I visited the technical workshop of a zoo with historic gardens. They want an outdoor tour guide robot: a wheeled robot with a head, a touch screen and a moving pointer, which leads small groups and shows them where to look. The workshop will build it and look after it, two a year.

**Paths**
- It leads at up to 1.4 m/s on paving and asphalt. It climbs ramps of 10 degrees and stays put on them when switched off.
- Its underside clears things 40 mm high.
- It turns round on a path 1.5 m wide and passes gates 900 mm wide.
- With the pointer folded it is at most 1.65 m tall. It weighs at most 120 kg.

**Visitors**
- Close to people it creeps at 0.4 m/s. If it touches someone, on any side, it must stop before anything hard reaches them.
- Anyone must be able to stop it, and to free a pinned person without a key or power.
- Sooner or later an 80 kg adult will stand on any low ledge it has.
- It must direct eyes up to 130 degrees to either side of its front within 2 seconds.

**Power**
- It works two hours between charges at a mean load of 800 W.
- It charges in place at their 24 V, 30 A dock, whose two contacts stand 76 and 90 mm above the ground.

**Weather**
- It works in showers and dust, and is left in full summer sun.

**What they supply**
- A 17-inch touch monitor with VESA 100 holes.
- Four mini-ITX computers, 170 x 170 mm, on which their software already runs.

**Upkeep**
- Wheels, batteries, fuses and computers must be changed with at most one outer cover off.

**Design reasoning**

## Four driven wheels, because the path is narrow

The steepest ramp asks for 120 × 9.81 × sin 10° = 204 N, or 13 N m a side on 260 mm wheels. The path rules out steered wheels: with a 550 mm wheelbase and 30 degrees of lock, the turning radius is 550 / tan 30° = 950 mm, a circle of over 1.9 m. Two driven wheels with castors would turn on the spot, but with half the weight on them and a friction of 0.36 on paving they grip with only 0.36 × 0.5 × 120 × 9.81 × cos 10° = 209 N, which leaves almost nothing to pull away with. So all four wheels are driven, and the robot skid-steers. The bumper's farthest point is 622 mm from the middle, which gives a turning circle of 1,244 mm.

## Paying for the scrub

Skidding round is the hardest load on the drive. The wheels stand 550 mm apart lengthwise and 492 mm across. The pieces weigh about 111 kg and the cables some 3, so the sums take 115 kg. Each side then needs 1,128 × 275/492 × 0.13 = 82 N m times the friction. That is 30 N m on paving (0.36) and 48 N m on dry asphalt (0.58).

Each side has one 24 V, 400 W brushless motor. At 4,900 rpm, a 30:1 gearhead and a 32:24 belt step give 122 rpm, or 1.66 m/s. At 20 A it makes 20 × 0.047 × 40 = 38 N m, about 34 after losses. The drivers' peak of 60 A would give 103 N m, but the belts allow only 46, and the drivers are set to that, for two seconds at a time. Turns on asphalt are therefore short work, not continuous duty, and on dry asphalt 2 N m are missing.

A motor for each wheel would save the long belts, but needs two more drivers, brakes and release cables. Each gearmotor is also 230 mm long, in the 240 mm between the inner walls, so one lies across each end of the base.

The belt from each motor would pull 48 / 0.0407 = 1,180 N in the hard turn, against a working pull of 1,150 N. At the drivers' 46 N m it pulls 1,130 N. Flanged rollers in slots tighten and guide them.

Each stainless axle runs in two 6004 bearings, one in each wall of a double side. There is no suspension, so two diagonal wheels may carry everything: 589 N each at 120 kg. With the wheel 55 mm outside the bearing and a side force of 0.58 × 589 N at the ground, the moment is 77 N m. That bends the 20 mm shaft with 98 MPa. The sharp shoulder beside the bearing, the keyway and the belts' pull are not in this sum: the shoulder needs a radius, and the fatigue life has to be worked out before release.

## Eight batteries, six of them out through the floor

Two hours at 800 W take 1,600 Wh. Six 12 V, 20 Ah lithium iron phosphate batteries hold 1,440 Wh, which is too little. Eight hold 1,920 Wh. Eight of 17 Ah, in the same size, would hold 1,632 Wh and miss the two hours as they age. Six lie in the middle of the base on a tray that comes down from the floor, and one stands in each end. A blind-mate plug parts as the tray is lowered, and a dowel lets the tray home one way round only.

## A bumper that gives way twice

At 0.4 m/s the robot needs about 2 mm to open a contact strip and 12 mm while the relay and the brakes take 15 ms each. The brakes hold 0.8 × 30 × 32/24 = 32 N m a side, which slows 115 kg at 4.3 m/s² and takes another 19 mm. The sum is 33 mm. If the tyres slide on paving, at 0.36 × 9.81 = 3.5 m/s², braking takes 23 mm and the sum is 37 mm.

Foam 40 mm wide crushes by about 60 %, or 24 mm. That is not enough at the ends, so the whole bumper also slides 18 mm fore and aft on two acetal springs and two rubber buffers. That makes 42 mm. Foam, contact strips, ABS hoop, deck and aluminium carrier form one box. Four aluminium bearers carry and guide it, and stop it at the end of its travel.

The two stop buttons, the brake release, the bumper and a watchdog each open both channels of a safety relay. The release is a pull handle with two cables to the brakes, and needs neither key nor power.

## Computers above the road, air without rain

The upper frame is 20 x 20 slotted aluminium profile between 3 mm plates, with two computers on each side. A bent bulkhead at each end shuts this room off from the road, and a bent foot under each flank shuts it off from the wheels. Air enters through a filter behind the front visor and two more in the hood's back, and leaves through two 80 mm fans in the back. The 12 V electronics draw up to 37 A, or 444 W, which warms 100 m³/h by 13 K.

Most of the shell is 5 mm ABS. In the sun it outgrows the aluminium by 385 × 67e-6 × 50 = 1.3 mm at each end of a flank, so the flanks are bonded to their feet with 2 mm of elastic adhesive. The nape laps over its neighbours like a roof tile, and so does the back cover over the rear arch. A foam seal closes the seam under the switch panel.

## A face that stays still and a pointer that moves

The body turns to face people, so the head needs no neck joint. The monitor leans back 16 degrees on two brackets, on its VESA 100 holes. The pointer has three geared servos: pan, lift and elbow. About 0.6 kg hangs beyond the shoulder, centred some 160 mm out. That takes 0.9 N m, against 1.3 rated and 4 at stall. Its covers are nylon, and a skirt over a raised kerb keeps rain out of the pan joint.

## Two robots a year, no hard tools

- Plates and brackets are laser-cut aluminium, bent where needed. Each keeps a simple flat pattern.
- Large covers are laser-cut ABS, bent hot over forms, so they curve one way at a time.
- Lips, cowls, cheeks and pointer shells curve both ways, and are sintered from nylon powder. Bearing seats are bored afterwards.
- Axles, hubs and bearing housings are turned.
- Motors, belts, wheels, scanners, servos, relay and batteries are bought.

## Cables that move

Power, network and signal leads pass through plates in slots edged with rubber, and climb inside the frame to the head. Leads to the bumper keep slack for its travel. The pointer's two leads take a loose turn round the pan coupler before they go up.

## Building it and getting back in

Each drive is built on the bench between its two walls, then set on the floor plate. End walls, wheels, top plate and end batteries follow, then bumper, upper frame, head and shell. The battery pack goes in last, from below.

With the robot on stands, a wheel moves out 14 mm and drops inside the bumper. The end batteries lift out under the chest or back cover, once an inner lid, a strap and, in front, the filter frame are off.

## Check against the brief

**Met**
- Speed of the drive: 1.66 m/s, for 1.4.
- Ramp: 13 N m a side against 34 driving and 32 held by the brakes.
- Ground clearance: 54 mm, for 40.
- Turning circle: 1,244 mm, on a path of 1,500. The 30 N m a side for it on paving rest on an assumed friction of 0.36. Dry concrete can grip like asphalt, so this must be measured, and the stronger belts below chosen to suit.
- Width: 768 mm, for gates of 900. Folded height: about 1,490 mm of 1,650.
- Monitor, computers and dock: VESA 100 holes, four computer places, and contact strips at 76 and 90 mm. Whether the dock's charging voltage suits lithium iron phosphate must still be asked of the zoo.
- Running time: 1,920 / 800 = 2.4 h with new batteries. They are replaced once they hold less than 1,600 / 1,920 = 83 %.
- Changing wheels, batteries, computers and fuses: one outer cover at most. For this the pointer's 2.5 A fuse is on the left power board, up in the frame; on the light board it would lie inside a side box.
- Stopping it and, on the level, freeing a pinned person: either stop button or a push on the bumper stops it, and the handle works without key or power.

**Missed**
- Leading at 1.4 m/s: the bumper does not cushion a collision above 0.4 m/s, or 0.3 down a ramp, so the controller keeps the robot to that. To lead faster, it needs a front scanner safety-rated for outdoor use, which stops it short of people; even then it may never reverse faster. Such a scanner is larger than the present 60 mm wide one. Its place, the nose round it and its stopping distances have to be worked out.
- Turning round on dry asphalt: it takes 48 N m a side, and the belts allow 46. Stronger belts with their pulleys, and the room for them between the walls, have to be worked out. Even then a half turn at 45 degrees a second takes 180 / 45 = 4 s, and the drivers give more than the rated 34 N m for only two seconds at a time, so the robot must pause half-way.
- An adult at the deck's edge: on level ground 115 × 275 kg mm outweighs 80 × (622 − 275) by only 14 %, too little for a hop, and on a ramp both ends tip. Both ends need a skid that still clears ramps, with soft bumper ahead of it to spare feet. The skid's mounting and that bumper have to be worked out; it catches the robot only after about 10 degrees of tilt, and must be tried under load.
- Freeing someone below the robot on a ramp: with the brakes lifted, up to 204 N push it onto them. A device that lets it roll only uphill, or a grip to hold it by, has to be worked out.
- Toes beside the wheels: the foam starts 109 mm up and the tyres stand 95 mm inside it, so a shoe can meet a tyre before a shin meets the bumper. Soft toe guards that still let the wheels drop out have to be worked out.

**Close, to be tested**
- Pointing: the servos turn at 160 degrees a second. Starting and stopping at 600 degrees/s² adds 160 / 600 = 0.27 s to each move. 70 degrees of lift, then 130 of pan, take 200 / 160 + 2 × 0.27 = 1.8 s. A swing from one side right across to the other takes 260 / 160 + 0.27 = 1.9 s; at 120 degrees a second it would take 2.2 s even without starting and stopping. With all 0.6 kg 300 mm out, the pan servo needs 0.6 × 0.3² × 10.5 = 0.57 N m of its 1.3, and the lift servo about 0.9 + 0.25 = 1.15.

**To be tested**
- Soft stop: 33 to 37 of 42 mm at the ends. A flank has only its foam, and an estimated 20 of 24 mm is used at 45 degrees a second. The controller lets the robot turn no faster; with the wheels at 0.4 m/s it would turn at 0.4 / 0.246 = 1.63 rad/s, or 93 degrees a second. Down a paved 10-degree ramp the tyres slow it at only 1.8 m/s², which takes 59 mm; there the controller lets it creep at only 0.3 m/s, for 36 mm.
- Mass: 115 kg reckoned of the 120 allowed, to be confirmed on the scales. What is still missed may add no more than the 5 kg left.
- An adult on the deck, the robot's low ledge: a bearer's tip takes 800 N at about 10 MPa, but the end wall behind it, and the deck between bearers and along the flanks, are unproven and must be worked out before release.
- Showers, dust and heat in the sun. The 13 K leave out the sun on the shell, which has to be reckoned first.

**Trade-offs**
- A full brake stop tips the robot if its centre of gravity is above 275 × 9.81 / 4.3 = 630 mm. This must be measured before it runs fast. If it is higher, weaker brakes must go in and the soft stop be worked out again.
- The drivers' 103 N m peak would pull a belt with 2,530 N, above its working pull. They are limited to 46 N m, or 1,130 N, measured at the wheels; 27 A is only a first setting, because the losses are estimated. Turning on ramps must be tested.
- A stop button on the back alone would leave people in front only the bumper, so the chest has one too. It comes off with the chest cover, and its lead hangs in a loop for this.
- Belts, motor drivers and the light board are reached only with shell and bumper off.

**Open points**

The model that follows has no safety-rated scanner, no stronger belts, no skids, no toe guards and no safe release on ramps yet, and may not be released without them, nor before the strength of axles, end walls and deck is worked out.

design.py (build123d, millimetres) builds the pieces and their assembly, and ends with product, the parts list, where each made piece names the folder of its shop programs. Its other words: bodies: what moves as one, the first standing still; joins: how the copies of a body hold; joints: a tree, each at 0 in the pose drawn; after: joints that move first; holds_by: the pair that keeps a setting, or hand, or load; stops: copies that meet at the end of a range; couples: gears, screws, belts and cables; rolls: how it runs on the floor; springs: their two ends; cables: drawn only; order: each copy with the way it comes from, and how far; show: about six seconds of the product at work; along: threaded on before the wire is fixed; yearly: how many are made in a year; spec: the ratings, loads, sizes and flows of such a product; drives: what moves each axis; tools: tool points with their payload. Part 1 of 6:

FILE: design.py
"""The outdoor tour guide robot: a skid-steered base, an upper frame with four computers, a head and a three-axis pointer.

The front is -y and the robot's left is +x. Plates, covers and belts are drawn where they stand, small and bought pieces about their own origin.
"""

from functools import cache
from math import acos, asin, atan2, cos, degrees, hypot, radians, sin, sqrt, tan

from build123d import *


# Wheels and drive
tyre_d, tyre_w, rim_d, rim_web = 260, 85, 122, 6
wheel_x, axle_y, axle_z = 246, 275, tyre_d / 2
axle_d, key_w, key_l, keyway_deep = 20, 6, 28, 3.5  # DIN 6885 keys
bearing_d, bearing_w, seal_d, seal_w, ring_d = 42, 12, 35, 7, 25  # 6004 bearings and 25 x 35 x 7 seals
housing_pilot, housing_d, housing_nose, housing_flange, housing_h, housing_pcd = 50, 76, 48, 8, 16, 63
housing_play, axle_play, axle_thread, ring_bore = 0.04, 0.02, 19, axle_d + 0.1
seat_deep, shim_t = bearing_w + 0.3, 0.2  # the outer rings slide in their H7 seats; the shims are chosen to leave each axle 0.2 of end float
axle_flange_d, axle_flange, recess_deep, recess_drill, hub_pilot, hub_pcd, hub_bore, hub_spigot = 72, 9, 3, 14, 30, 58, 22, 2.5
limiter_d, limiter_flange_d, limiter_flange = 12, 18, 2  # steel sleeves carry the wheel screws' pull through the rim
axle_teeth, motor_teeth, axle_pulley_d, motor_pulley_d = 32, 24, 80.1, 59.7  # HTD 8M
belt_w, belt_t, track_w, flange_t = 20, 2.2, 21, 1.5
track_pitch, roller_spacer_bore = track_w + flange_t, 8.5
motor_y, motor_z, gearhead_d, gearhead_l, gearhead_pcd, gearhead_pilot = 230, 247, 62, 88, 52, 32
motor_d, motor_l, brake_d, brake_l, motor_shaft_d = 52, 108, 44, 34, 14
roller_d, roller_flange_d, roller_w, roller_stub, roller_y = 80, 86, track_w + 2 * flange_t, 20, -200  # 8M belts bend backwards round 80 at least
short_dip, long_dip, slot_back, slot_on = 16.2, 21.9, 4, 5  # how far each roller bends its belt, and its slot's reach either way
short_along = 0.54  # the short belt's roller stands this share of the way from the axle to the motor
peep_d, peep_cover_d, peep_pcd, blank_d, grommet_d, lightening_y = 72, 104, 84, 16, 10, 342

# Chassis
floor_z, plate_t, wall_t, chassis_top = 62, 4, 5, 300
chassis_x, chassis_y, inner_x, wing_x, wing_y = 190, 385, 120, 295, 115
wall_z0, wall_z1, wall_y = floor_z + plate_t, chassis_top - plate_t, chassis_y - wall_t
block_l, block_w, block_offset, block_thread = chassis_x - inner_x - 2 * wall_t, 20, 6, 13
bay_x = inner_x + wall_t + block_l / 2
pillar_y, pillar_d, spigot_d, spigot_l, pillar_thread, pillar_washer_t = 345, 22, 15, wall_t - 0.5, 16, 2
corner_y, tray_screw_y, port_y, port_z = wall_y - block_w / 2, 150, 60, 262
box_x, box_y, box_t, box_flange, box_screw_z = 288, 112, 2, 25, (90, 272)
foam_seal_t, seal_gap, box_seal_w, box_window = 3, 2, 8, (176, 180)  # closed-cell foam seals, squeezed by a third
bay_opening, end_opening_y = (2 * inner_x - 6, 430), (233, 373)  # the end batteries lift out through the top plate
battery_l, battery_w, battery_h = 181, 77, 167
end_battery_y = 331
clamp_post_h, clamp_w, pad_t, cradle_t, clamp_post_y, clamp_post_x = 175, 30, 12, 20, 189, 101
pack_opening, pack_lap = (2 * inner_x, 400), 26  # the middle six batteries come out through the floor, on a tray that laps over it
opening_r, cradle_play, sunk_head_d = 4, 0.5, 13.4  # the pack passes the opening and two ISO 10642 M6 heads freely
groove_offsets, groove_play, valve_d = (1, 8), 0.5, 10  # the hatch gasket's groove, measured from the opening's edge, and the tray's drain
pack_dowel_d, pack_dowel_l, pack_dowel_hole, pack_dowel_y = 6, 12, 5.98, -10
holder_size, connector_size, ear_l, ear_t, terminal_z = (52, 24, 22), (36, 24, 26), 10, 4, 13  # fuse holders and the pack's connector
pack_pin_d, pack_pin_l, pack_pin_x, connector_gap, socket_h = 6, 18, 9, 2, 20
shroud_d, shroud_l, shroud_play = 11, 26, 0.3  # the plug's insulating shrouds, and their room in the socket's wells
tray_x, tray_y, tray_top, lid_t, lid_x = 172, 290, chassis_top + plate_t, 3, 148
slot_y, riser_x = 42, inner_x + 17  # cable ways in the tray and the top plate
angle_leg, angle_w, angle_hole, angle_t = 32, 30, 20, 3
board_l, board_w, board_t, board_holes, spacer_h = 120, 80, 1.6, (110, 70), 10
strip_wall, strip_lap = 1, 2  # rubber edge strip in the cable ways
scanner_y, scanner_z, scanner_w, scanner_h = 450, 232, 60, 87

# Bumper and deck
bumper_x, bumper_front, bumper_rear, bumper_arc, bumper_corner = 384, 622, 560, 565, 215
foam_z, foam_t, foam_w, foam_seam, deck_inset, deck_z = 109, 45, 40, 30, 24, 201
bumper_y = (bumper_rear - bumper_front) / 2
carrier_t, guard_t, guard_centre, guard_r, guard_x, guard_pad_x = 3, 10, 30, 462, 190, 165
carrier_z, carrier_inset, carrier_hole_y = foam_z - carrier_t, 34, 438
deck_hole_x, deck_hole_y, deck_notch_x, deck_notch_y = 298, 408, (128, 172), 424
wheel_shift, deck_relief, carrier_relief = 14, (304, 230), (307, 290)  # a wheel moves out this far, and drops through reliefs of this reach and length
switch_l, switch_t, switch_h, switch_lead_x, hoop_t, hoop_block_y, hoop_block_angle, hoop_pilot = 1550, 4, 16, 158, 5, 190, 22, 18
hoop_inset, hoop_h, switch_z = foam_w + switch_t, deck_z - foam_z, [foam_z + foam_t / 2 + k * foam_t for k in (0, 1)]
bumper_travel, leaf_w, fold_x = 18, 6, 40  # the whole bumper gives way this far, fore and aft, on its leaves
bearer_x, bearer_t, bearer_h, bearer_tip, bearer_screw_z, bearer_thread = 136, 12, 76, 24, (140, 186), 18
guide_y, guide_l, guide_play = 412, 60, 0.5  # four bars under the deck run along the bearers
contact_y, contact_l, contact_t, contact_z, contact_deep = 530, 160, 2, (76, 90), 32
buffer_x, buffer_d, buffer_thread = 313, 20, 9

# Shell
skin, seam = 5, 0.8
band_x, shell_y, band_r, band_seam_x = 310, 420, 40, 266
band_z0, shoulder_z, flank_x, cove_r, lip_h = deck_z + skin + 1, 314, 212, 50, 10
slope, flank_foot_z, apex_y, knee_r, back_z0 = 38, 375, 138, 120, 383
apex_z = flank_foot_z + (apex_y + shell_y) * tan(radians(slope))
chest_h, chest_r, nape_l, neck_x, neck_l = 94, 50, 160, 100, 85
mouth_x0, mouth_x1, mouth_z = 188, 99, 365
visor_sag, visor_crease_z, visor_crease_sag, scan_z, scan_slot, print_wall = 112, 345, 78, 300, 16, 3
rear_visor_sag, rear_visor_crease_sag = 92, 74  # its nose stays behind the deck's edge when the bumper is at its stop
sonar_z, sonar_pitch, flank_sonar_y, pod_r, pod_spigot, sonar_d = 630, 118, (-25, 232), 17, 20, 10
ledge_w, ledge_t, ledge_y, ledge_l, fan_w, fan_t, fan_pitch = 20, 15, 24, 370, 80, 25, 71.5
panel_l, cross_ledge_w, peg_y, peg_d, peg_l, peg_deep, peg_hole = 185, 40, 260, 6, 20, 18, 6.1
cross_screw_pitch, cross_screw_edge = 130, 11  # a row of screws on each side of the seam under the switch panel
drip_gap, drip_t, drip_l = 0.4, 2.2, 20  # the nape laps over its neighbours like a roof tile, and so does the back cover over the rear arch
cleat_d, cleat_l, mouth_frame_w, nose_screw_z, nose_boss_d = 28, 14, 26, (235, 335), 15
sonar_driver_size, release_travel = (60, 36, 14), 25
cowl_w, cowl_h, cowl_mouth_h, cowl_seat, fan_slot, foot_t, lap_t = 96, 24, 48, 4, 8, 2, 4
bond_t, foot_top, foot_end_top, foot_step_y = 2, 430, shoulder_z + cove_r + 5, wing_y - 5  # a flank's foot, and the elastic bond between them
bulkhead_x, bulkhead_step_z, bulkhead_lip_z = flank_x - skin - 1, mouth_z + 5, (mouth_z + 9, mouth_z + mouth_frame_w)
inlet_size, inlet_z, mat_t, mat_lap = (290, 46), 335, 10, 4  # the cooling air's way in, behind the front visor

# Upper frame
profile_w, frame_x, side_t = 20, 82, 3
frame_out = frame_x + profile_w / 2
front_post_y, rear_post_y, rear_post_top, mast_y = -272, 240, 500, -65
strut_h, strut_y0, strut_y1, tongue_z, breast_z = 51, -490, -70, 850, (330, 535)  # the chest's stop button passes over the breast plate
computer_w, computer_y, computer_h = 170, (-355, -170), -50
computer_holes = ((74.8, 78.7), (52, -78.7), (-80.1, 78.7), (-80.1, -78.7))  # mini-ITX

# Head
lean, face_y, face_z, head_x, chin_z, chin_r, chin_end_y = 16, -220, 1144, 213, 762, 70, -228
screen_w, screen_h, screen_drop, monitor_w, monitor_h, monitor_t = 341, 273, 140, 368, 302, 45
gasket_t, gasket_gap, gasket_w = 6, 4, 8
cheek_top, cheek_depth, cheek_r, nape_step, head_back_y = 1135, 205, 14, 8, 25
eave_x, eave_z = head_x + 1.3, cheek_top - 13  # a ledge on each cheek closes the gap under the hood's hem
speaker_y, speaker_z, grille_d, speaker_pcd = -175, 878, 88, 98
eye_x, eye_y, eye_z, eye_d, eye_hole, eye_board_d, eye_board_deep, eye_screw_r = 120, -304, 1206, 128, 64, 118, 24, 54
lens_d, window_t, face_camera_z, crown_z, crown_t, head_t = 40, 2, 1219, 1185, 6, 3
eye_cup_l, eye_step, eye_seam_angle = 62, 6, 65  # the barrel steps in behind its cup, and has a seam along its top
eye_window_d, eye_window_deep, glazing_t, glazing_lip, glazing_squeeze = 120, 10, 1, 1.5, 0.3  # a rubber channel round each window
antenna_w, antenna_h, antenna_x, antenna_y = 30, 10, 77, -20  # the inertial unit's GPS antenna
face_lens_d, face_lens_reach, lens_rings = 48, 64, (46, 54)
crown_top = crown_z + crown_t
brow_x, brow_z, brow_r, valley_r, valley_z, hood_tuck = 126, 1220, 98, 55, 1258, 2
hood_z0, hood_rear_y, hood_peak_y, hood_rake, hood_scallop = 1100, 42, -310, 16, 42
collar_x, collar_y1, collar_z, chin_guard_x, chin_guard_t, chin_scanner_tilt = 185, -118, 735, 81, 4, 20
wing_hole_y, wing_hole_z = -135, 985
microphone_x, microphone_angle = (-113, 36, 76, 113), 28
vent_z, vent_cowl_size, vent_mat_t, projector_port_d = 1270, (100, 50, 20), 6, 32

# Pointer
pan_y, dome_r, dome_z, dome_top, lift_z = -43, 58, 1246, 1288, 1340
ball_r, ball_wall, band_half, ball_gap = 46, 2.5, 12, 0.6
upper_l, upper_angle, fore_l, fore_angle, fore_bow = 150, -6, 155, 135, 15
head_r, head_face_d, pointer_face_t, helmet_r, ear_d = 50, 62, 3, 57, 28
servo_w, servo_l, servo_t, servo_nose, horn_d, horn_t, horn_pcd = 28.5, 46.5, 34, 11.25, 20.5, 2.5, 16
horn_plate_d, horn_plate_t, cap_screw_r, cap_screw_angle, cap_dimple_x = 70, 3, 31, 70, 30
bezel_w, bezel_h = 4.5, 1.5
ear_seat, tongue_l, tongue_w, tongue_h, tongue_play = 3.5, 20, 8, 1.5, 0.2  # a tongue behind each ear keys the helmet to the ball
pan_bearing_z, pan_bore, pan_bearing_d, pan_bearing_w, coupler_h = 1275, 25, 37, 7, 12  # 6805 bearing
coupler_d, journal_l, cable_bore, cable_slant = 28.6, pan_bearing_w - 0.2, 7, 34
keeper_bore, keeper_d, keeper_t, keeper_pcd = 33.5, 54, 2, 47
disc_d, disc_t, disc_float, disc_turn, pin_d, pin_l, dowel_r, sleeve_l = 28, 5, 0.75, 30, 4, 10, 9, 3  # Oldham coupling under the pan coupler
ball_seam = 0.6
gutter_r, gutter_wall, gutter_x = 37, 1.4, 16  # a gutter under each gap of a ball joint leads rain round the servo
riser_slant, standpipe_x, standpipe_d, standpipe_z, cable_seal_l, drain_d, drain_fall = 46, -22, 10, 1308, 5, 3.5, 3
kerb_r, kerb_h, skirt_gap = 33, 3, 0.8  # the turret's skirt overlaps a kerb on the dome
idler_bore, idler_d, idler_w, nylon_press = 5, 16, 5, 0.06  # 625 bearings
idler_seat_d = idler_d + 0.1  # nylon grows away from steel when warm and damp, so the outer rings are bonded in with flexible epoxy
seat_x, seat_y0, seat_y1, dome_screw_r, seat_way_x = 56, -102, 14, 48, 26

CLEAR = {2: 2.4, 2.5: 2.9, 3: 3.4, 4: 4.5, 5: 5.5, 6: 6.6, 8: 9, 2.9: 3.3, 4.2: 4.6}
PITCH = {2: 0.4, 2.5: 0.45, 3: 0.5, 4: 0.7, 5: 0.8, 6: 1, 8: 1.25}
PILOT = {2.9: 2.3, 4.2: 3.3}
CLINCH = {4: 5.4, 5: 6.4}  # holes for self-clinching nuts
X, Y, Z = Vector(1, 0, 0), Vector(0, 1, 0), Vector(0, 0, 1)
HERE, FLIP = Location(), Rot(180, 0, 0)
LOW, HIGH = (Align.CENTER, Align.CENTER, Align.MIN), (Align.CENTER, Align.CENTER, Align.MAX)
PAIR = (1, -1)


def at(x, y, z, out):
    """A place whose z axis points along out."""
    return Location(Plane(origin=(x, y, z), z_dir=out))


def circle_of(count, r, z=0, start=0):
    return [Rot(0, 0, start + 360 * k / count) * Pos(r, 0, z) for k in range(count)]


def within(frames, places):
    return [frame * place for frame in frames for place in places]


def yz(place):
    return place.position.Y, place.position.Z


def mouth_x(z):
    return mouth_x0 - (mouth_x0 - mouth_x1) * (z - band_z0) / (mouth_z - band_z0)


# Frames
sides = [HERE, Rot(0, 0, 180)]  # left and right, or rear and front
chest = Pos(0, apex_y, apex_z) * Rot(slope, 0, 0)  # y up the chest's slope, z out of it
back = chest * Rot(-90, 0, 0)  # y down the back, z out of it
face = Pos(0, face_y, face_z) * Rot(90 - lean, 0, 0)  # y up the face, z out of it
turret = Pos(0, pan_y, lift_z)
upper = turret * Rot(upper_angle, 0, 0)  # y along the link
elbow = upper * Pos(0, upper_l, 0)
fore = Pos(elbow.position) * Rot(fore_angle, 0, 0)
gaze = Pos(0, fore_l, 0) * Rot(fore_bow - 90, 0, 0)  # in the forearm: z out of the pointer's face
OUTWARD = Rot(0, 90, 0)  # turns z to +x

# Places in the base
block_z = (wall_z0 + block_w / 2, wall_z1 - block_w / 2)
blocks = [Pos(bay_x, s * corner_y, block_z[0]) for s in (-1, 1)] + [Pos(bay_x, y, block_z[1]) for y in (-corner_y, -tray_screw_y, tray_screw_y, corner_y)]
middle_blocks = [Pos(x + block_w / 2, block_offset, block_z[0]) * Rot(0, 0, 90) for x in (inner_x + wall_t, chassis_x)]  # they lie along the walls, clear of the long belt
wall_holes = [*map(yz, blocks), (0, block_z[0])]
inner_wall_screws = within(sides, [at(inner_x, *hole, -X) for hole in wall_holes[:-1]])
sunk_wall_screws = within(sides, [at(inner_x, *wall_holes[-1], -X)])  # flush, because the battery pack passes them
outer_wall_screws = within(sides, [at(chassis_x, *yz(block), X) for block in blocks])
middle_block_screws = within(sides, [at(chassis_x - wall_t, *wall_holes[-1], -X)])
floor_screws = within(sides, within(blocks[:2] + middle_blocks, [Pos(block_offset, 0, floor_z - block_z[0]) * FLIP]))
top_screws = within(sides, [Pos(bay_x + block_offset, s * corner_y, chassis_top) for s in PAIR])
tray_screws = within(sides, [Pos(bay_x + block_offset, s * tray_screw_y, tray_top) for s in PAIR])
end_screws = within(sides, [at(s * (bay_x - block_offset), chassis_y, z, Y) for s in PAIR for z in block_z])
axles = within(sides, [Pos(0, s * axle_y, axle_z) * OUTWARD for s in PAIR])  # left rear, left front, right front, right rear; z is the distance from the middle
inner_housings, outer_housings = within(axles, [Pos(0, 0, inner_x) * FLIP]), within(axles, [Pos(0, 0, chassis_x)])
housing_bolts = [place * FLIP for place in circle_of(3, housing_pcd / 2, -wall_t)]
inner_housing_screws, outer_housing_screws = within(inner_housings, housing_bolts), within(outer_housings, housing_bolts)
bearings = within(inner_housings + outer_housings, [Pos(0, 0, -wall_t)])
pillars = within(sides, [Pos(bay_x, s * pillar_y, axle_z) * OUTWARD for s in PAIR])
inner_pillar_ends, outer_pillar_ends = (within(pillars, [way * Pos(0, 0, block_l / 2 + wall_t)]) for way in (FLIP, HERE))
pulley_w = 2 * track_w + 3 * flange_t
spacer_l = (block_l - pulley_w) / 2
pulley_x, seal_land_x, flange_x = inner_x + wall_t + spacer_l, chassis_x - wall_t + bearing_w, chassis_x + housing_h + 1.5
hub_x, hub_face_x = flange_x + axle_flange, wheel_x - rim_web / 2
hub_l, washer_t, inner_ring_x = hub_face_x - hub_x, 3, inner_x + wall_t - bearing_w
wheel_bolts = circle_of(4, hub_pcd / 2)  # the key reaches the lowest one under the bumper
motors = within(sides, [Pos(inner_x, motor_y, motor_z) * OUTWARD])
motor_pulley_z, motor_pulley_w = pulley_x - inner_x, track_w + 2 * flange_t
motor_bolts = circle_of(4, gearhead_pcd / 2, wall_t, 45)
drive_axle, idle_axle, motor_axis = Vector(axle_y, axle_z), Vector(-axle_y, axle_z), Vector(motor_y, motor_z)  # y and z on the left side
off_belt = (motor_axis - drive_axle).normalized().rotate(Axis.Z, -90)
short_roller = drive_axle + (motor_axis - drive_axle) * short_along + off_belt * ((axle_pulley_d + motor_pulley_d) / 4 + belt_t + roller_d / 2 - short_dip)
long_roller = Vector(roller_y, axle_z + axle_pulley_d / 2 + belt_t + roller_d / 2 - long_dip)
rollers = within(sides, [at(inner_x + wall_t + track * track_pitch, roller.X, roller.Y, X) for track, roller in enumerate((short_roller, long_roller))])
roller_screws = [within(sides, [at(inner_x - 1.6, roller.X, roller.Y, -X)]) for roller in (short_roller, long_roller)]
peeps = within(sides, [Pos(chassis_x, motor_y, motor_z) * OUTWARD])
peep_bolts = circle_of(3, peep_pcd / 2, lid_t)
blanks = within(sides, [at(chassis_x, s * 300, 240, X) for s in PAIR])
batteries = [Pos(k * battery_w, s * battery_l / 2, floor_z) * Rot(0, 0, 90) for s in PAIR for k in (-1, 0, 1)] + within(sides, [Pos(0, end_battery_y, wall_z0)])
clamp_z, strap_z = floor_z + clamp_post_h, wall_z0 + clamp_post_h
clamp_posts = [Pos(k * battery_w, s * clamp_post_y, floor_z) for s in PAIR for k in PAIR] + within(sides, [Pos(s * clamp_post_x, end_battery_y, wall_z0) for s in PAIR])
hatch_z, (pack_screw_x, pack_screw_y), pack_screw_pitch = floor_z - plate_t, (size / 2 + 14 for size in pack_opening), 120
pack_screws = within(sides, [at(pack_screw_x, k * pack_screw_pitch, hatch_z, -Z) for k in (-1.5, -0.5, 0.5, 1.5)] + [
    at(s * pack_screw_pitch / 2, pack_screw_y, hatch_z, -Z) for s in PAIR])
pack_dowel = at(middle_blocks[0].position.X, pack_dowel_y, wall_z0, -Z)  # it butts against a wall block; a pack that is turned round lands on it, 8 short of home
drain_valve = at(0, clamp_post_y, hatch_z, -Z)
pack_fuse, pack_plug, pack_socket = (Pos(-battery_w, y, z) * Rot(0, 0, 90) for y, z in ((80, clamp_z + plate_t), (0, clamp_z + plate_t), (0, tray_top)))
string_fuse = Pos(0, end_battery_y, strap_z + plate_t)
holder_ears, connector_ears = ([Pos(s * (size[0] + ear_l) / 2, 0, ear_t) for s in PAIR] for size in (holder_size, connector_size))
pack_ear_screws = within([pack_fuse], holder_ears) + within([pack_plug], connector_ears)
string_fuse_screws, socket_screws = within([string_fuse], holder_ears), within([pack_socket], connector_ears)
clamp_screws, post_screws = (within(clamp_posts, [place]) for place in (Pos(0, 0, clamp_post_h + plate_t), Pos(0, 0, -plate_t) * FLIP))
tray_corner_screws = within(sides, [Pos(135, s * 256, tray_top) for s in PAIR])
box_screws = within(sides, [at(chassis_x + box_t, s * (box_y + 15), z, X) for s in PAIR for z in box_screw_z])
box_z, cover_x = (wall_z0 + wall_z1) / 2, box_x + seal_gap
cover_screws = within(sides, [at(cover_x + box_t, a * (box_window[0] / 2 + 10), box_z + b * (box_window[1] / 2 + 12), X) for a in (-1, 0, 1) for b in (-1, 0, 1) if a or b])
box_seals = within(sides, [Pos(0, 0, wall_z0), Pos(0, 0, wall_z1) * FLIP])
ON_WALL = Location(Plane.YZ)
drivers, upper_box = (within(sides, [Pos(chassis_x, 0, z) * ON_WALL]) for z in (124, 200))
lid_screws = within(sides, [Pos(s * (lid_x - 9), (tray_y + chassis_y) / 2, chassis_top + lid_t) for s in PAIR])
scanners = within(sides, [Pos(0, scanner_y, scanner_z)])
scanner_bolts = [Pos(s * 20, s * 20, -angle_t) * FLIP for s in PAIR]
mud_guards = [Pos(0, s * (chassis_y + box_t / 2), 0) * side for s in PAIR for side in sides]
mud_guard_screws = within(sides, [at(s * (chassis_x - 10), chassis_y + box_t, z, Y) for s in PAIR for z in (222, 265)])
shelf_screws = within(sides, [at(s * 45, chassis_y + angle_t, scanner_z - 15, Y) for s in PAIR])
bulkhead_screws = within(sides, [at(s * 114, chassis_y + box_t, z, Y) for s in PAIR for z in (243, 284)])
bulkhead_ways = [at(x, chassis_y + box_t, z, Y) for x, z in ((10, scanner_z + 26), (-182, 320), (-182, 345))]  # the scanner's network, the bumper's lead, the scanner's supply
wall_ways = [at(-108, chassis_y, 165 + s * 12, Y) for s in PAIR]  # the charging leads at the rear; plugged at the front
inlet = Pos(0, -chassis_y, inlet_z) * Rot(-90, 0, 0)
filter_screws = [inlet * Pos(s * (inlet_size[0] / 2 + mat_lap + 9), 0, print_wall) for s in PAIR]

# Angle brackets: the origin is the outer corner, the leg with the nut runs along +y under z = 0, the other one down
guard_angles = within(sides, [Pos(s * guard_pad_x, chassis_y, carrier_z) * Rot(0, 180, 0) for s in PAIR])
seat_angles = [Pos(s * 40, seat_y0, crown_top) * FLIP for s in PAIR]
angle_bolt = at(0, angle_t, -angle_hole, Y)
guard_pad_screws = within(guard_angles, [Pos(0, angle_hole, guard_t)])
guard_screws = within(sides, [Pos(0, guard_centre, carrier_z - guard_t) * Rot(0, 0, a) * Pos(0, guard_r - 12, 0) * FLIP for a in (-22, -8, 8, 22)])
bumper_halves = [Pos(0, bumper_y, 0) * side * Pos(0, -bumper_y, 0) for side in sides]  # the bumper is the same either way round
switches = within(bumper_halves, [Pos(0, 0, z) for z in switch_z])
foams = within([Pos(0, 0, foam_z + foam_t) * Rot(0, 180, 0), Pos(0, 0, foam_z + foam_t)], bumper_halves)  # the layers' seams are staggered
hoop_r = bumper_arc - hoop_inset - hoop_t  # inside
hoop_arc = Pos(0, bumper_rear - bumper_arc, 0)
block_r = sqrt(hoop_r ** 2 - (ledge_w / 2) ** 2) - ledge_t / 2
hoop_blocks = within(bumper_halves, [hoop_arc * Rot(0, 0, k * hoop_block_angle) * Pos(0, block_r, foam_z) for k in (-1, 0, 1)] + [
    Pos(bumper_x - hoop_inset - hoop_t - ledge_t / 2, bumper_y + s * hoop_block_y, foam_z) * Rot(0, 0, 90) for s in PAIR])
hoop_screws = within(hoop_blocks, [Pos(0, 0, -carrier_t) * FLIP])
switch_lead_places = [hoop_arc * Rot(0, 0, -s * degrees(asin(switch_lead_x / hoop_r))) * at(0, hoop_r + hoop_t, z, -Y) for s in PAIR for z in switch_z]
bearer_l = [round(reach - bumper_arc + sqrt(hoop_r ** 2 - (bearer_x + bearer_t / 2) ** 2) - bumper_travel - chassis_y) for reach in (bumper_rear, bumper_front)]
bearers = within(sides, [Pos(s * bearer_x, chassis_y, deck_z) for s in PAIR])
bearer_bolts = [at(0, -wall_t, z - deck_z, -Y) for z in bearer_screw_z]
guides = within(sides, [Pos(s * (bearer_x - bearer_t / 2 - guide_play - ledge_w / 2), guide_y + guide_l / 2, deck_z) for s in PAIR])
buffers = within(sides, [Pos(buffer_x, 0, wall_z0)])
buffer_h = carrier_z - wall_z0
buffer_screws = within(buffers, [Pos(0, 0, -plate_t) * FLIP]) + within(buffers, [Pos(0, 0, buffer_h + carrier_t)])
contact_block_screws = [at(s * x, contact_y - contact_deep + 5, carrier_z - 5, -Z) for s in PAIR for x in (20, 56)]  # inside the hoop
contact_screws = [at(s * (contact_l / 2 - 8), contact_y, z, Y) for z in contact_z for s in PAIR]

# Bought boxes with two lugs: length, width, height
MODULES = {"Motor driver": (125, 70, 27), "Charge diode": (80, 50, 26), "Inertial unit": (58, 58, 33), "Contactor": (70, 45, 60), "Precharge resistor": (50, 30, 16),
    "Converter": (110, 70, 38), "Network switch": (150, 70, 30), "Amplifier": (90, 50, 26), "Main fuse": (70, 40, 30), "Drive fuses": (100, 50, 32),
    "Converter fuses": (100, 50, 32), "Safety relay": (90, 45, 26), "Audio interface": (80, 50, 24)}
IN_FRAME = Pos(frame_out, 0, 0) * ON_WALL * Rot(0, 180, 0)  # the inner face of the left side plate
modules = {"Motor driver": drivers, "Charge diode": upper_box[1:], "Safety relay": [Pos(0, 165, 532) * IN_FRAME], "Audio interface": [Pos(0, -200, 462) * IN_FRAME],
    "Inertial unit": [Pos(0, 0, tray_top)], "Contactor": [Pos(0, 160, tray_top)],
    "Precharge resistor": [Pos(68, 168, tray_top) * Rot(0, 0, 90)], "Converter": [Pos(0, -90, tray_top), Pos(0, 90, tray_top)],
    "Network switch": [Pos(0, -175, tray_top)], "Amplifier": [Pos(0, -240, tray_top)], "Main fuse": [Pos(-69, 168, tray_top) * Rot(0, 0, -90)],
    "Drive fuses": [Pos(127, 186, tray_top) * Rot(0, 0, 90)], "Converter fuses": [Pos(-127, 186, tray_top) * Rot(0, 0, -90)]}
tray_modules = list(modules)[4:]
lug_t = 3
lug_screws = {name: within(places, [Pos(s * (MODULES[name][0] / 2 + 6), 0, lug_t) for s in PAIR]) for name, places in modules.items()}
tray_module_screws = [screw for name in tray_modules for screw in lug_screws[name]]
plate_module_screws = lug_screws["Safety relay"] + lug_screws["Audio interface"]
board_corners = [Pos(a * board_holes[0] / 2, b * board_holes[1] / 2) for a in PAIR for b in PAIR]
board_seats = [upper_box[0], Pos(0, 245, tray_top), *[Pos(0, -200, 375) * side * Pos(frame_out + side_t, 0, 0) * ON_WALL for side in sides]]
board_spacers = within(board_seats, board_corners)
light_board, safety_board, *power_boards = within(board_seats, [Pos(0, 0, spacer_h)])
release_x, release_y = 66, motor_y + 24  # where the release cables come down to the brakes

# The middle of each plug on the boards
power_inlet, power_ways = (-47, -12), [(-30 + 15 * k, -12) for k in range(6)]
safety_plugs = {"supply": (-42, -33), "left brake": (-30, -33), "right driver": (-14, -33), "link": (3, -33), "left driver": (20, -33), "right brake": (36, -33),
    "pointer": (46, -33), "right fan": (-45.2, 33), "right sonars": (-34, 33), "rear bumper": (-20.4, 33), "back sonars": (-6.8, 33), "chest sonars": (6.8, 33),
    "front bumper": (20.4, 33), "left sonars": (34, 33), "left fan": (45.2, 33), "coil": (53, -20.5), "stop": (53, -5), "release": (53, 9), "reset": (53, 21), "relay": (31, -14)}
light_plugs = {"supply": (-42, -32), "link": (-28, -32), "servos": (-14, -32), "right eye": (9, -32), "left eye": (36, -32), "stop": (52, -16)}
eye_plug, lamp_plug = (0, 27), (0, 21)

# Places in the upper frame
strut_under_z, strut_over_z = (apex_z + (y - apex_y) * tan(radians(slope)) + (strut_h + s * profile_w / 2) / cos(radians(slope))
    for y, s in ((front_post_y, -1), (mast_y, 1)))
front_posts, rear_posts = ([Pos(s * frame_x, y, tray_top) for s in PAIR] for y in (front_post_y, rear_post_y))
struts = [chest * Pos(s * frame_x, strut_y0, strut_h) * Rot(-90, 0, 0) for s in PAIR]
masts = [Pos(s * frame_x, mast_y, strut_over_z) for s in PAIR]
torso_nodes = [yz(chest * Pos(0, y, strut_h)) for y in (-318, -90)] + [(front_post_y, 480), (rear_post_y, rear_post_top - 15), (mast_y, tongue_z - 15)]
torso_bolt_nodes = [yz(chest * Pos(0, -460, strut_h)), (front_post_y, tray_top + 25), (rear_post_y, tray_top + 25), (mast_y, 760)]
head_nodes, head_bolt_nodes = [(mast_y, 1075)], [(mast_y, 910)]
cross_l = 2 * frame_x - profile_w
cross_members = [Pos(-cross_l / 2, *node) * OUTWARD for node in torso_nodes + head_nodes]
torso_screws, torso_bolts, head_screws, head_bolts = ([at(s * (frame_out + side_t), *node, X * s) for s in PAIR for node in nodes]
    for nodes in (torso_nodes, torso_bolt_nodes, head_nodes, head_bolt_nodes))
breast_bolts = [at(s * frame_x, front_post_y - profile_w / 2 - side_t, z, -Y) for s in PAIR for z in (355, 520)]
frame_nuts = within(torso_bolts + breast_bolts + head_bolts, [Pos(0, 0, -side_t - profile_w) * FLIP])
foot_screws = within(front_posts + rear_posts, [Pos(0, 0, -plate_t) * FLIP])
computers = [chest * Pos(s * (frame_out + side_t), y, computer_h) * Rot(0, 90 * s, 0) * Rot(0, 0, 90 - 90 * s) for s in PAIR for y in computer_y]
computer_feet = [Pos(x, y, -side_t) * FLIP for x, y in computer_holes]

# Places in the head
monitor = face * Pos(0, -screen_drop, 0)
vesa_screws = [monitor * Pos(a * 50, b * 50, -monitor_t - head_t) * FLIP for a in PAIR for b in PAIR]  # VESA 100
crown_screws = [Pos(s * frame_x, mast_y, crown_top) for s in PAIR]
flange_screws = [Pos(s * 70, -143, crown_top) for s in PAIR]
eyes = [Pos(s * eye_x, eye_y, eye_z) * Rot(90, 0, 0) for s in PAIR]
eye_on_face = (eye_z - face_z) / cos(radians(lean))
barrel_screws = [face * Pos(s * eye_x, eye_on_face, -skin) * place * FLIP for s in PAIR for place in circle_of(3, 48, 0, 90)]
eye_board_bolts = circle_of(2, eye_screw_r, board_t - eye_board_deep, 67.5)
eye_cameras, face_camera = [Pos(s * eye_x, -165, crown_top) for s in PAIR], Pos(0, -165, crown_top)
camera_bolts = [Pos(s * 14, -8, -crown_t) * FLIP for s in PAIR]
projector = Pos(0, -35, crown_z)
antenna = Pos(antenna_x, antenna_y, crown_top)
projector_bolts = [Pos(s * 25, 0, crown_t) for s in PAIR]
post_l, cheek_seat = 100, 4
cheek_posts = [at(s * (frame_out + head_t), y, z, X * s) for s in PAIR for y, z in ((-46, 885), (-150, 1113))]
cheek_screws = within(cheek_posts, [Pos(0, 0, post_l + cheek_seat)])
face_screws = [face * Pos(s * 199, y, 0) for s in PAIR for y in (-35, -255)]
speakers = [Pos(s * (head_x - print_wall - 8), speaker_y, speaker_z) * Rot(0, -90 * s, 0) for s in PAIR]
speaker_bolts = circle_of(2, speaker_pcd / 2, 2)
hood_back_screws = [at(s * 120, head_back_y + skin, cheek_top - 14, Y) for s in PAIR]
chin_y = face_y - (face_z - chin_z) * tan(radians(lean))
chin_centre_y = chin_y + chin_r * tan(radians(45 + lean / 2))
microphones = [Pos(x, chin_centre_y, chin_z + chin_r) * Rot(90 + microphone_angle, 0, 0) * Pos(0, 0, chin_r) for x in microphone_x]
collar_screws = [at(s * 150, y, chin_z - 4, -Z) for s in PAIR for y in (-205, -145)]
chin_guard_screws = [at(s * 60, -216, collar_z - chin_guard_t, -Z) for s in PAIR]
chin_scanner = Pos(0, -192, 782) * Rot(chin_scanner_tilt, 0, 0) * FLIP
chin_scanner_bolts = [Pos(s * 20, s * 20, -4) * FLIP for s in PAIR]

# Places in the pointer
coupler_z = pan_bearing_z - coupler_h
pan_horn_z = coupler_z - disc_t - 2 * disc_float
SERVO = Location(Plane(origin=(0, 0, 0), x_dir=(0, 0, -1), z_dir=(1, 0, 0)))  # a servo's output along a link's x axis
servos = [Pos(0, pan_y, pan_horn_z - horn_t - servo_t / 2) * Rot(0, 0, 180), upper * SERVO, fore * SERVO]
horn_top = servo_t / 2 + horn_t
hubs = [turret * SERVO, elbow * SERVO]  # the caps round the lift and elbow servos
horn_bolts, cap_bolts = circle_of(4, horn_pcd / 2, horn_top + horn_plate_t), circle_of(4, cap_screw_r, horn_top + 8, cap_screw_angle)
cap_dimples = [place * FLIP for place in circle_of(4, cap_screw_r, -cap_dimple_x, cap_screw_angle)]  # the right caps repeat the left ones' screw pockets
pan_horn = servos[0] * Rot(0, 0, disc_turn)
drive_pins = within([pan_horn], circle_of(2, horn_pcd / 2, horn_top + sleeve_l))
dowels = within([Pos(0, pan_y, coupler_z)], circle_of(2, dowel_r, 0, disc_turn + 90))
disc = Pos(0, pan_y, pan_horn_z + disc_float) * Rot(0, 0, disc_turn)
idler_x = -25
idlers = within(hubs, [Pos(0, 0, idler_x)])
turret_bolts = [at(8, s * 21, dome_top + 6 - lift_z, X) for s in PAIR]
upper_bolts, fore_bolts = [at(7, y, 7, X) for y in (58, 92)], [at(7, 60, -4, X), at(7, 100, -4, X)]
ear_bolts = [at(s * (helmet_r - 3), fore_l, 0, X * s) for s in PAIR]
coupler_screws = [Pos(s * 5.5, pan_y + s * 7, pan_bearing_z - 3) * FLIP for s in PAIR]
cable_way = Pos(0, pan_y, pan_bearing_z - 3) * Rot(0, -cable_slant, 0)  # up through the coupler
neck_way = cable_way * Pos(0, 0, (3 + pan_bearing_w) / cos(radians(cable_slant))) * Rot(0, cable_slant - riser_slant, 0)  # on through the turret's neck, under its trough
neck_way_l = (neck_way.position.X - standpipe_x) / sin(radians(riser_slant))
standpipe_foot, standpipe = (neck_way * Pos(0, 0, neck_way_l)).position, Pos(standpipe_x, pan_y, standpipe_z)
bus_d, usb_d, cable_asides = 3, 2.5, (-1.5, 1.6)  # the bus and the camera's lead lie side by side
keeper = Pos(0, pan_y, pan_bearing_z + pan_bearing_w)
keeper_screws = within([keeper], circle_of(3, keeper_pcd / 2, keeper_t))
dome_screws = [at(0, pan_y + s * dome_screw_r, valley_z - skin - 6, -Z) for s in PAIR]
pan_servo_screws = within(servos[:1], [Pos(s * 8, 28, -servo_t / 2 - 3) * FLIP for s in PAIR])
pointer_face_z, pointer_face_r, pointer_camera_d, pointer_camera_l = 35, head_face_d / 2 + 1.5, 22, 40
lamp_board_z, lamp_board_r, lamp_board_flat = 12, 32, 30.5

# Places in the shell
corner_h = shoulder_z - skin - band_z0
corner_screw_z = [corner_h / 2 + s * 31 for s in PAIR]
corner_blocks = within(sides, [Pos(0, 0, band_z0), Pos(0, 0, band_z0 + corner_h) * FLIP])
arch_screws = within(sides, [at(s * (band_seam_x - 9), shell_y, band_z0 + z, Y) for s in PAIR for z in corner_screw_z])
lip_screws = within(sides, [at(s * (band_seam_x - 7), shell_y, shoulder_z - skin - lip_h / 2, Y) for s in PAIR])
mouth_bolts = [at(s * x, shell_y, z, Y) for s in PAIR for x, z in ((187, 232), (156, 286), (126, 345), (61, 378))]
visor_bolts = [at(s * (mouth_x(z) - 13), shell_y - skin + 4, z, Y) for s in PAIR for z in nose_screw_z]
flank_foot_screws = within(sides, [Pos(165, s * 80, chassis_top + foot_t) for s in PAIR])
top_nuts = [Pos(screw.position.X, screw.position.Y, chassis_top) for screw in tray_corner_screws + flank_foot_screws]
ledge_x, ledge_top = flank_x - skin - ledge_w / 2, -skin - seal_gap
ledges = [back * Pos(s * ledge_x, ledge_y, ledge_top - ledge_t / 2) * Rot(-90, 0, 0) for s in PAIR]
cross_ledge_y, cross_ledge_l = panel_l, 2 * ledge_x - ledge_w - 1
cross_ledge = back * Pos(0, cross_ledge_y, ledge_top - ledge_t / 2) * OUTWARD
panel_screws, back_screws = ([back * Pos(s * ledge_x, y, 0) for s in PAIR for y in pair] for pair in ((40, 160), (210, 370)))
cross_ledge_screws, back_top_screws = ([back * Pos(k * cross_screw_pitch, cross_ledge_y - s * cross_screw_edge, 0) for k in (-1, 0, 1)] for s in PAIR)
pegs = [back * Pos(s * ledge_x, peg_y, 0) for s in PAIR]
fans = [back * Pos(s * 100, 335, -skin) for s in PAIR]
fan_bolts = [Pos(s * fan_pitch / 2, s * fan_pitch / 2, skin + cowl_seat) for s in PAIR]
panel_switches = stop_button, main_switch, brake_release, reset_button = [back * Pos(x, y, 0) for x, y in ((0, 60), (-55, 125), (0, 125), (55, 125))]
lap_screw_y = (-375, -650)
nape_screws, chest_screws, chest_cover_screws = ([chest * at(s * flank_x, y, z, X * s) for s in PAIR for y in run]
    for run, z in (((-50, -135), -12), (lap_screw_y, -12), (lap_screw_y, 9)))
cleat_screws = [at(x, -shell_y, z, -Y) for x, z in ((-189, 450), (-132, 477), (0, 477), (132, 477), (189, 450))]
vent_cowls = [Pos(s * brow_x, head_back_y + skin, vent_z) * Rot(-90, 0, 0) for s in PAIR]
projector_port = at(0, head_back_y + skin, crown_z - 24, Y)
chest_sonar_y, chest_side_sonar_y = ((sonar_z - apex_z - h * cos(radians(slope))) / sin(radians(slope)) for h in (chest_h, 22))
chest_pods = [chest * Pos(k * sonar_pitch, chest_sonar_y, chest_h) for k in (-1, 0, 1)]
chest_stop = chest * Pos(-50, chest_sonar_y, chest_h)  # the second stop button, between two pods
back_pods = [back * Pos(k * sonar_pitch, (apex_z - sonar_z) / cos(radians(slope)), 0) * Rot(0, 0, 180) for k in (-1, 0, 1)]
flank_pods = [at(s * flank_x, y, sonar_z, X * s) for s in PAIR for y in flank_sonar_y]
chest_side_pods = [chest * at(s * flank_x, chest_side_sonar_y, 22, X * s) for s in PAIR]
STRAIGHT_SONAR, SLANTED_SONAR = Pos(0, 0, 9), Pos(0, 0, 3) * Rot(45, 0, 0) * Pos(0, 0, 6.5)
sonar_drivers = [*[Pos(0, 105, 575) * side * Pos(flank_x - skin, 0, 0) * ON_WALL * Rot(0, 180, 0) for side in sides],
    chest * Pos(0, -345, chest_h - skin) * FLIP, back * Pos(0, 300, -skin) * FLIP]  # left, right, chest and back

# Cable ways with a rubber edge strip: length, width, thickness of the plate, and places on its upper face
WAYS = {
    "Port strip": (64, 36, wall_t, within(sides, [Pos(x, s * port_y, port_z) * ON_WALL for x in (inner_x + wall_t, chassis_x) for s in PAIR])),
    "Riser strip": (180, 20, plate_t, within(sides, [Pos(riser_x, 0, chassis_top) * Rot(0, 0, 90)])),
    "Tray strip": (150, 20, plate_t, within(sides, [Pos(0, slot_y, tray_top)])),
    "Release strip": (12, 9, plate_t, within(sides, [Pos(-release_x, release_y, tray_top) * Rot(0, 0, 90)])),
    "Bracket strip": (90, 80, head_t, [Pos(x, wing_hole_y, wing_hole_z) * ON_WALL * Rot(0, 0, 90) for x in (frame_out + head_t, -frame_out)]),
    "Crown strip": (44, 12, crown_t, [Pos(0, y, crown_top) for y in (-116, -94)])}


# Features that many pieces share


def holes(places, d, depth=12, above=0, home=HERE):
    """Plain holes down the z axis of each place; home is where the piece stands."""
    with Locations([home.inverse() * place * Pos(0, 0, above) for place in places]):
        Cylinder(d / 2, depth + above, align=HIGH, mode=Mode.SUBTRACT)


def tapped(places, d, depth=16, home=HERE):
    """Metric threads; the core hole runs three pitches further."""
    core, bottom = (d - PITCH[d]) / 2, depth + 3 * PITCH[d]
    tool = turned((0, 0), (d / 2, 0), (d / 2, -depth), (core, -depth), (core, -bottom), (0, -bottom - 0.6 * core))
    with Locations([home.inverse() * place for place in places]):
        add(tool, mode=Mode.SUBTRACT)


def drilled(places, d, depth, home=HERE):
    """Blind holes that end in the drill's point."""
    tool = turned((0, 0), (d / 2, 0), (d / 2, -depth), (0, -depth - 0.3 * d))
    with Locations([home.inverse() * place for place in places]):
        add(tool, mode=Mode.SUBTRACT)


def cable_ways(name):
    length, width, t, places = WAYS[name]
    with BuildPart(mode=Mode.PRIVATE) as way:
        with BuildSketch():
            SlotOverall(length, width)
        extrude(amount=-t)
    with Locations(places):
        add(way.part, mode=Mode.SUBTRACT)


def bosses(places, d, start, end, home=HERE):
    """Round bosses from start to end below each place."""
    with Locations([home.inverse() * place * Pos(0, 0, -start) for place in places]):
        Cylinder(d / 2, end - start, align=HIGH)


def block(x, y, z, mode=Mode.ADD):
    """A box between two values on each axis."""
    with Locations((sum(x) / 2, sum(y) / 2, sum(z) / 2)):
        Box(abs(x[1] - x[0]), abs(y[1] - y[0]), abs(z[1] - z[0]), mode=mode)


def turned(*profile):
    """A profile of (radius, height) points revolved about z."""
    with BuildPart() as body:
        with BuildSketch(Plane.XZ):
            with BuildLine():
                Polyline(*profile, close=True)
            make_face()
        revolve()
    return body.part


def outline(*corners):
    """A closed outline through (u, v) or (u, v, radius) corners."""
    with BuildSketch() as shape:
        with BuildLine():
            Polyline(*[corner[:2] for corner in corners], close=True)
        make_face()
        for u, v, r in (corner for corner in corners if len(corner) == 3):
            fillet(shape.vertices().sort_by_distance((u, v, 0))[0], r)
    sheet = shape.sketch.face()
    return sheet if sheet.normal_at().Z > 0 else -sheet


def prism(shape, plane, start, end):
    """A sketch on a plane, extruded between two distances from it."""
    return Solid.extrude(plane.offset(start) * shape.face(), plane.z_dir * (end - start))


def bent(line, run, thickness, inward, keep=None, remove=()):
    """Sheet whose outer face is line drawn along run, trimmed; its cut edges stand square to it. inward is a point on the side of the material."""
    faces = [Face.extrude(edge, run) for edge in line.edges()]
    if keep:
        faces = [part for f in faces if (common := f & keep) for part in common.faces()]
    for cutter in remove:
        faces = [part for f in faces for part in (f - cutter).faces()]
    sheets = [Solid.thicken(Shell(faces), way * thickness) for way in PAIR]
    return min(sheets, key=lambda sheet: sheet.distance_to(inward))


def mirrored(part):
    with BuildPart() as other:
        add(mirror(part, Plane.YZ, mode=Mode.PRIVATE))
    return other.part


# Standard parts and bought units


@cache
def make_screw(standard):
    kind, size = standard.split()
    d, length = (float(v) for v in size.lstrip("M").split("x"))
    shank = [(0, -length), (0.4 * d, -length), (d / 2, 0.5 - length), (d / 2, 0)]
    with BuildPart() as screw:
        if kind == "ISO4762":
            r = {2: 3.8, 5: 8.5, 6: 10, 8: 13}[d] / 2
            add(turned(*shank, (r, 0), (r, 0.9 * d), (0.9 * r, d), (0, d)))
        elif kind == "ISO7380":
            r = {2.5: 4.7, 3: 5.7, 4: 7.6, 5: 9.5, 6: 10.5}[d] / 2
            add(turned(*shank, (r, 0), (0.9 * r, 0.22 * d), (0.4 * d, 0.55 * d), (0, 0.55 * d)))
        elif kind == "ISO10642":
            r = {6: sunk_head_d}[d] / 2
            add(turned(*shank[:-1], (d / 2, d / 2 - r), (r, 0), (0, 0)))
        elif kind == "ISO4017":
            across, high = {8: (13, 5.3)}[d]
            with BuildSketch():
                RegularPolygon(across / 2, 6, major_radius=False)
            extrude(amount=high)
            add(turned(*shank, (0, 0)))
        else:
            r = 0.95 * d
            add(turned((0, -length), (0.1 * d, -length), (d / 2, 0.8 * d - length), (d / 2, 0), (r, 0), (r, 0.48 * d), (0.65 * r, 0.83 * d), (0, 0.83 * d)))
        if kind != "ISO4017":
            with BuildSketch(Plane.XY.offset(-0.4 * d if kind == "ISO10642" else 0.2 * d)):
                RegularPolygon(0.33 * d, 6)
            extrude(amount=d, mode=Mode.SUBTRACT)
    return screw.part


@cache
def make_dowel(d, length):
    with BuildPart() as dowel:
        add(turned((0, 0), (0.4 * d, 0), (d / 2, 0.1 * d), (d / 2, length - 0.1 * d), (0.4 * d, length), (0, length)))
    return dowel.part


@cache
def make_ring(bore, outside, width):
    """A bearing's ring, a washer or a seal."""
    with BuildPart() as ring:
        with BuildSketch():
            Circle(outside / 2)
            Circle(bore / 2, mode=Mode.SUBTRACT)
        extrude(amount=width)
    return ring.part


@cache
def make_nut(d, across, high, flange=None):
    with BuildPart() as nut:
        with BuildSketch():
            RegularPolygon(across / 2, 6, major_radius=False)
        extrude(amount=high)
        if flange:
            Cylinder(flange / 2, 1, align=LOW)
        Hole(d / 2)
    return nut.part


@cache
def make_clinch_nut(d):
    """It stands on the back of the sheet, with its shank in the hole."""
    with BuildPart() as nut:
        add(turned((d / 2, -1.4), (CLINCH[d] / 2, -1.4), (CLINCH[d] / 2, 0), (d / 2 + 1.9, 0), (d / 2 + 1.9, 2), (d / 2, 2)))
    return nut.part


@cache
def make_hex_spacer(d, length, male=True):
    """Its upper end is female."""
    with BuildPart() as spacer:
        with BuildSketch():
            RegularPolygon(0.85 * d, 6, major_radius=False)
        extrude(amount=length)
        if male:
            Cylinder(d / 2, d + 3, align=HIGH)
        holes([Pos(0, 0, length)] + [FLIP] * (not male), d, 2.5 * d)
    return spacer.part


@cache
def make_key():
    with BuildPart() as key:
        with BuildSketch(Plane.YZ):
            SlotOverall(key_l, key_w, rotation=90)
        extrude(amount=key_w)
    return key.part


@cache
def make_tyre():
    r, w, seat = tyre_d / 2, tyre_w / 2, rim_d / 2 - 9
    side = [(seat, 27), (rim_d / 2, 27), (rim_d / 2 + 1, 34), (94, w + 1.5, 40), (r - 4, w - 6, 14), (r, 15), (r, 13), (r - 4, 13), (r - 4, 9), (r, 9)]
    with BuildPart() as tyre:
        with BuildSketch(Plane.XZ):
            add(outline(*side, *[(u, -v, *rest) for u, v, *rest in reversed(side)]))
        revolve()
        with Locations([Rot(0, 0, 12 * k + 6 + 3 * s) * Pos(r, 0, s * 33) * Rot(0, -14 * s, 0) for s in PAIR for k in range(30)]):
            Box(18, 7, 44, mode=Mode.SUBTRACT)
    return tyre.part


@cache
def make_rim():
    r, seat, web = rim_d / 2, rim_d / 2 - 9, rim_web / 2
    with BuildPart() as rim:
        add(turned((hub_pilot / 2 + 0.1, -web), (seat - 4, -web), (seat - 4, -32), (r, -32), (r, -27), (seat, -27), (seat, 27), (r, 27), (r, 32),
            (seat - 4, 32), (seat - 4, web), (19, web), (19, 22), (hub_pilot / 2 + 0.1, 22)))
        with Locations(circle_of(8, 33.5, web, 22.5)):
            Box(31, 3, 19, align=LOW)
        holes(within([Pos(0, 0, web)], wheel_bolts), limiter_d)
    return rim.part

@cache
def make_limiter():
    bore, r, flange = CLEAR[6] / 2, limiter_d / 2 - 0.02, limiter_flange_d / 2
    with BuildPart() as sleeve:
        add(turned((bore, 0), (r - 0.5, 0), (r, 0.5), (r, rim_web), (flange, rim_web), (flange, rim_web + limiter_flange), (bore, rim_web + limiter_flange)))
    return sleeve.part


def timing_pulley(d, teeth, tracks, bore, keyway):
    """Only one side has a flange: the belts slide on from the other, and the rollers guide them."""
    with BuildPart() as pulley:
        with BuildSketch():
            Circle(d / 2)
            with PolarLocations(d / 2 - 0.9, teeth):
                Circle(2.6, mode=Mode.SUBTRACT)
        extrude(amount=tracks * track_pitch + flange_t)
        Cylinder(d / 2 + 3, flange_t, align=LOW)
        Hole(bore / 2)
        block((0, bore / 2 + keyway / 2 - 0.2), (-keyway / 2, keyway / 2), (0, pulley_w), Mode.SUBTRACT)
    return pulley.part


@cache
def make_axle_pulley():
    return timing_pulley(axle_pulley_d, axle_teeth, 2, axle_d, key_w)


@cache
def make_motor_pulley():
    return timing_pulley(motor_pulley_d, motor_teeth, 1, motor_shaft_d, 5)


def belt(track, *wheels):
    """The back of a toothed belt. wheels are (centre, radius) anticlockwise; the radius is negative where the belt's back runs on a roller."""
    spans = [(b - a, ra - rb) for (a, ra), (b, rb) in zip(wheels, wheels[1:] + wheels[:1])]
    normals = [span.normalized().rotate(Axis.Z, -degrees(acos(drop / span.length))) for span, drop in spans]
    with BuildPart() as loop:
        with BuildSketch(Plane.YZ.offset(pulley_x + flange_t + track * track_pitch + (track_w - belt_w) / 2)):
            for grow, mode in ((belt_t, Mode.ADD), (0, Mode.SUBTRACT)):
                arcs = [(centre + before * (r + grow), centre + (before - after).normalized().rotate(Axis.Z, 90) * abs(r + grow), centre + after * (r + grow))
                        for (centre, r), before, after in zip(wheels, normals[-1:] + normals, normals)]
                with BuildLine():
                    for arc, following in zip(arcs, arcs[1:] + arcs[:1]):
                        ThreePointArc(*arc)
                        Line(arc[2], following[0])
                make_face(mode=mode)
        extrude(amount=belt_w)
    return loop.part


@cache
def make_motor_belt():
    return belt(0, (drive_axle, axle_pulley_d / 2), (short_roller, -roller_d / 2 - belt_t), (motor_axis, motor_pulley_d / 2))


@cache
def make_axle_belt():
    return belt(1, (drive_axle, axle_pulley_d / 2), (long_roller, -roller_d / 2 - belt_t), (idle_axle, axle_pulley_d / 2))


@cache
def make_roller_stub():
    with BuildPart() as stub:
        add(turned((0, 0), (roller_stub / 2, 0), (roller_stub / 2, spacer_l - 0.1), (7.5, spacer_l - 0.1), (7.5, spacer_l + roller_w), (0, spacer_l + roller_w)))
        holes([FLIP], 8, 14)
    return stub.part


@cache
def make_roller():
    r, flange, far = roller_d / 2, roller_flange_d / 2, roller_w - flange_t
    with BuildPart() as roller:
        add(turned((7.6, 0), (flange, 0), (flange, flange_t), (r, flange_t), (r, far), (flange, far), (flange, roller_w), (7.6, roller_w)))
    return roller.part


@cache
def make_edge_strip(name):
    length, width, t = WAYS[name][:3]
    with BuildPart() as strip:
        for z, high, grow in ((-t - strip_wall, strip_wall, strip_lap), (-t, t, 0), (0, strip_wall, strip_lap)):
            with BuildSketch(Plane.XY.offset(z)):
                SlotOverall(length + 2 * grow, width + 2 * grow)
                SlotOverall(length - 2 * strip_wall, width - 2 * strip_wall, mode=Mode.SUBTRACT)
            extrude(amount=high)
    return strip.part


@cache
def make_blanking_plug():
    r = blank_d / 2 + 0.3
    with BuildPart() as cap:
        add(turned((0, 1.5), (r + 1, 1.5), (r + 2, 0), (r, 0), (r, -wall_t), (r - 1, -wall_t - 1), (0, -wall_t - 1)))
    return cap.part


@cache
def make_grommet(hole, t):
    """It is pushed in from one side."""
    r, bore = hole / 2 + 0.3, 2.5
    with BuildPart() as grommet:
        add(turned((bore, 1.5), (r + 1, 1.5), (r + 2, 0), (r, 0), (r, -t), (r - 1, -t - 1), (bore, -t - 1)))
    return grommet.part


def make_drain_valve():
    """Pushed in from below, flush with the tray's face: its lips let water out, and spray presses them shut."""
    r, bore = valve_d / 2 + 0.3, 3
    with BuildPart() as valve:
        add(turned((bore, -plate_t), (r - 1, -plate_t), (r, 1 - plate_t), (r, 0), (r + 2, 0), (r + 1, 1.5), (bore, 1.5), (0.5, 4), (0, 4), (0, 3), (bore, 0)))
    return valve.part


@cache
def make_filter_mat(length, width, t):
    with BuildPart() as mat:
        Box(length, width, t, align=LOW)
    return mat.part


@cache
def make_buffer():
    with BuildPart() as buffer:
        Cylinder(buffer_d / 2, buffer_h, align=LOW)
        add(make_buffer_plate(), mode=Mode.SUBTRACT)
        holes([FLIP, Pos(0, 0, buffer_h)], 6, buffer_thread)
    return buffer.part
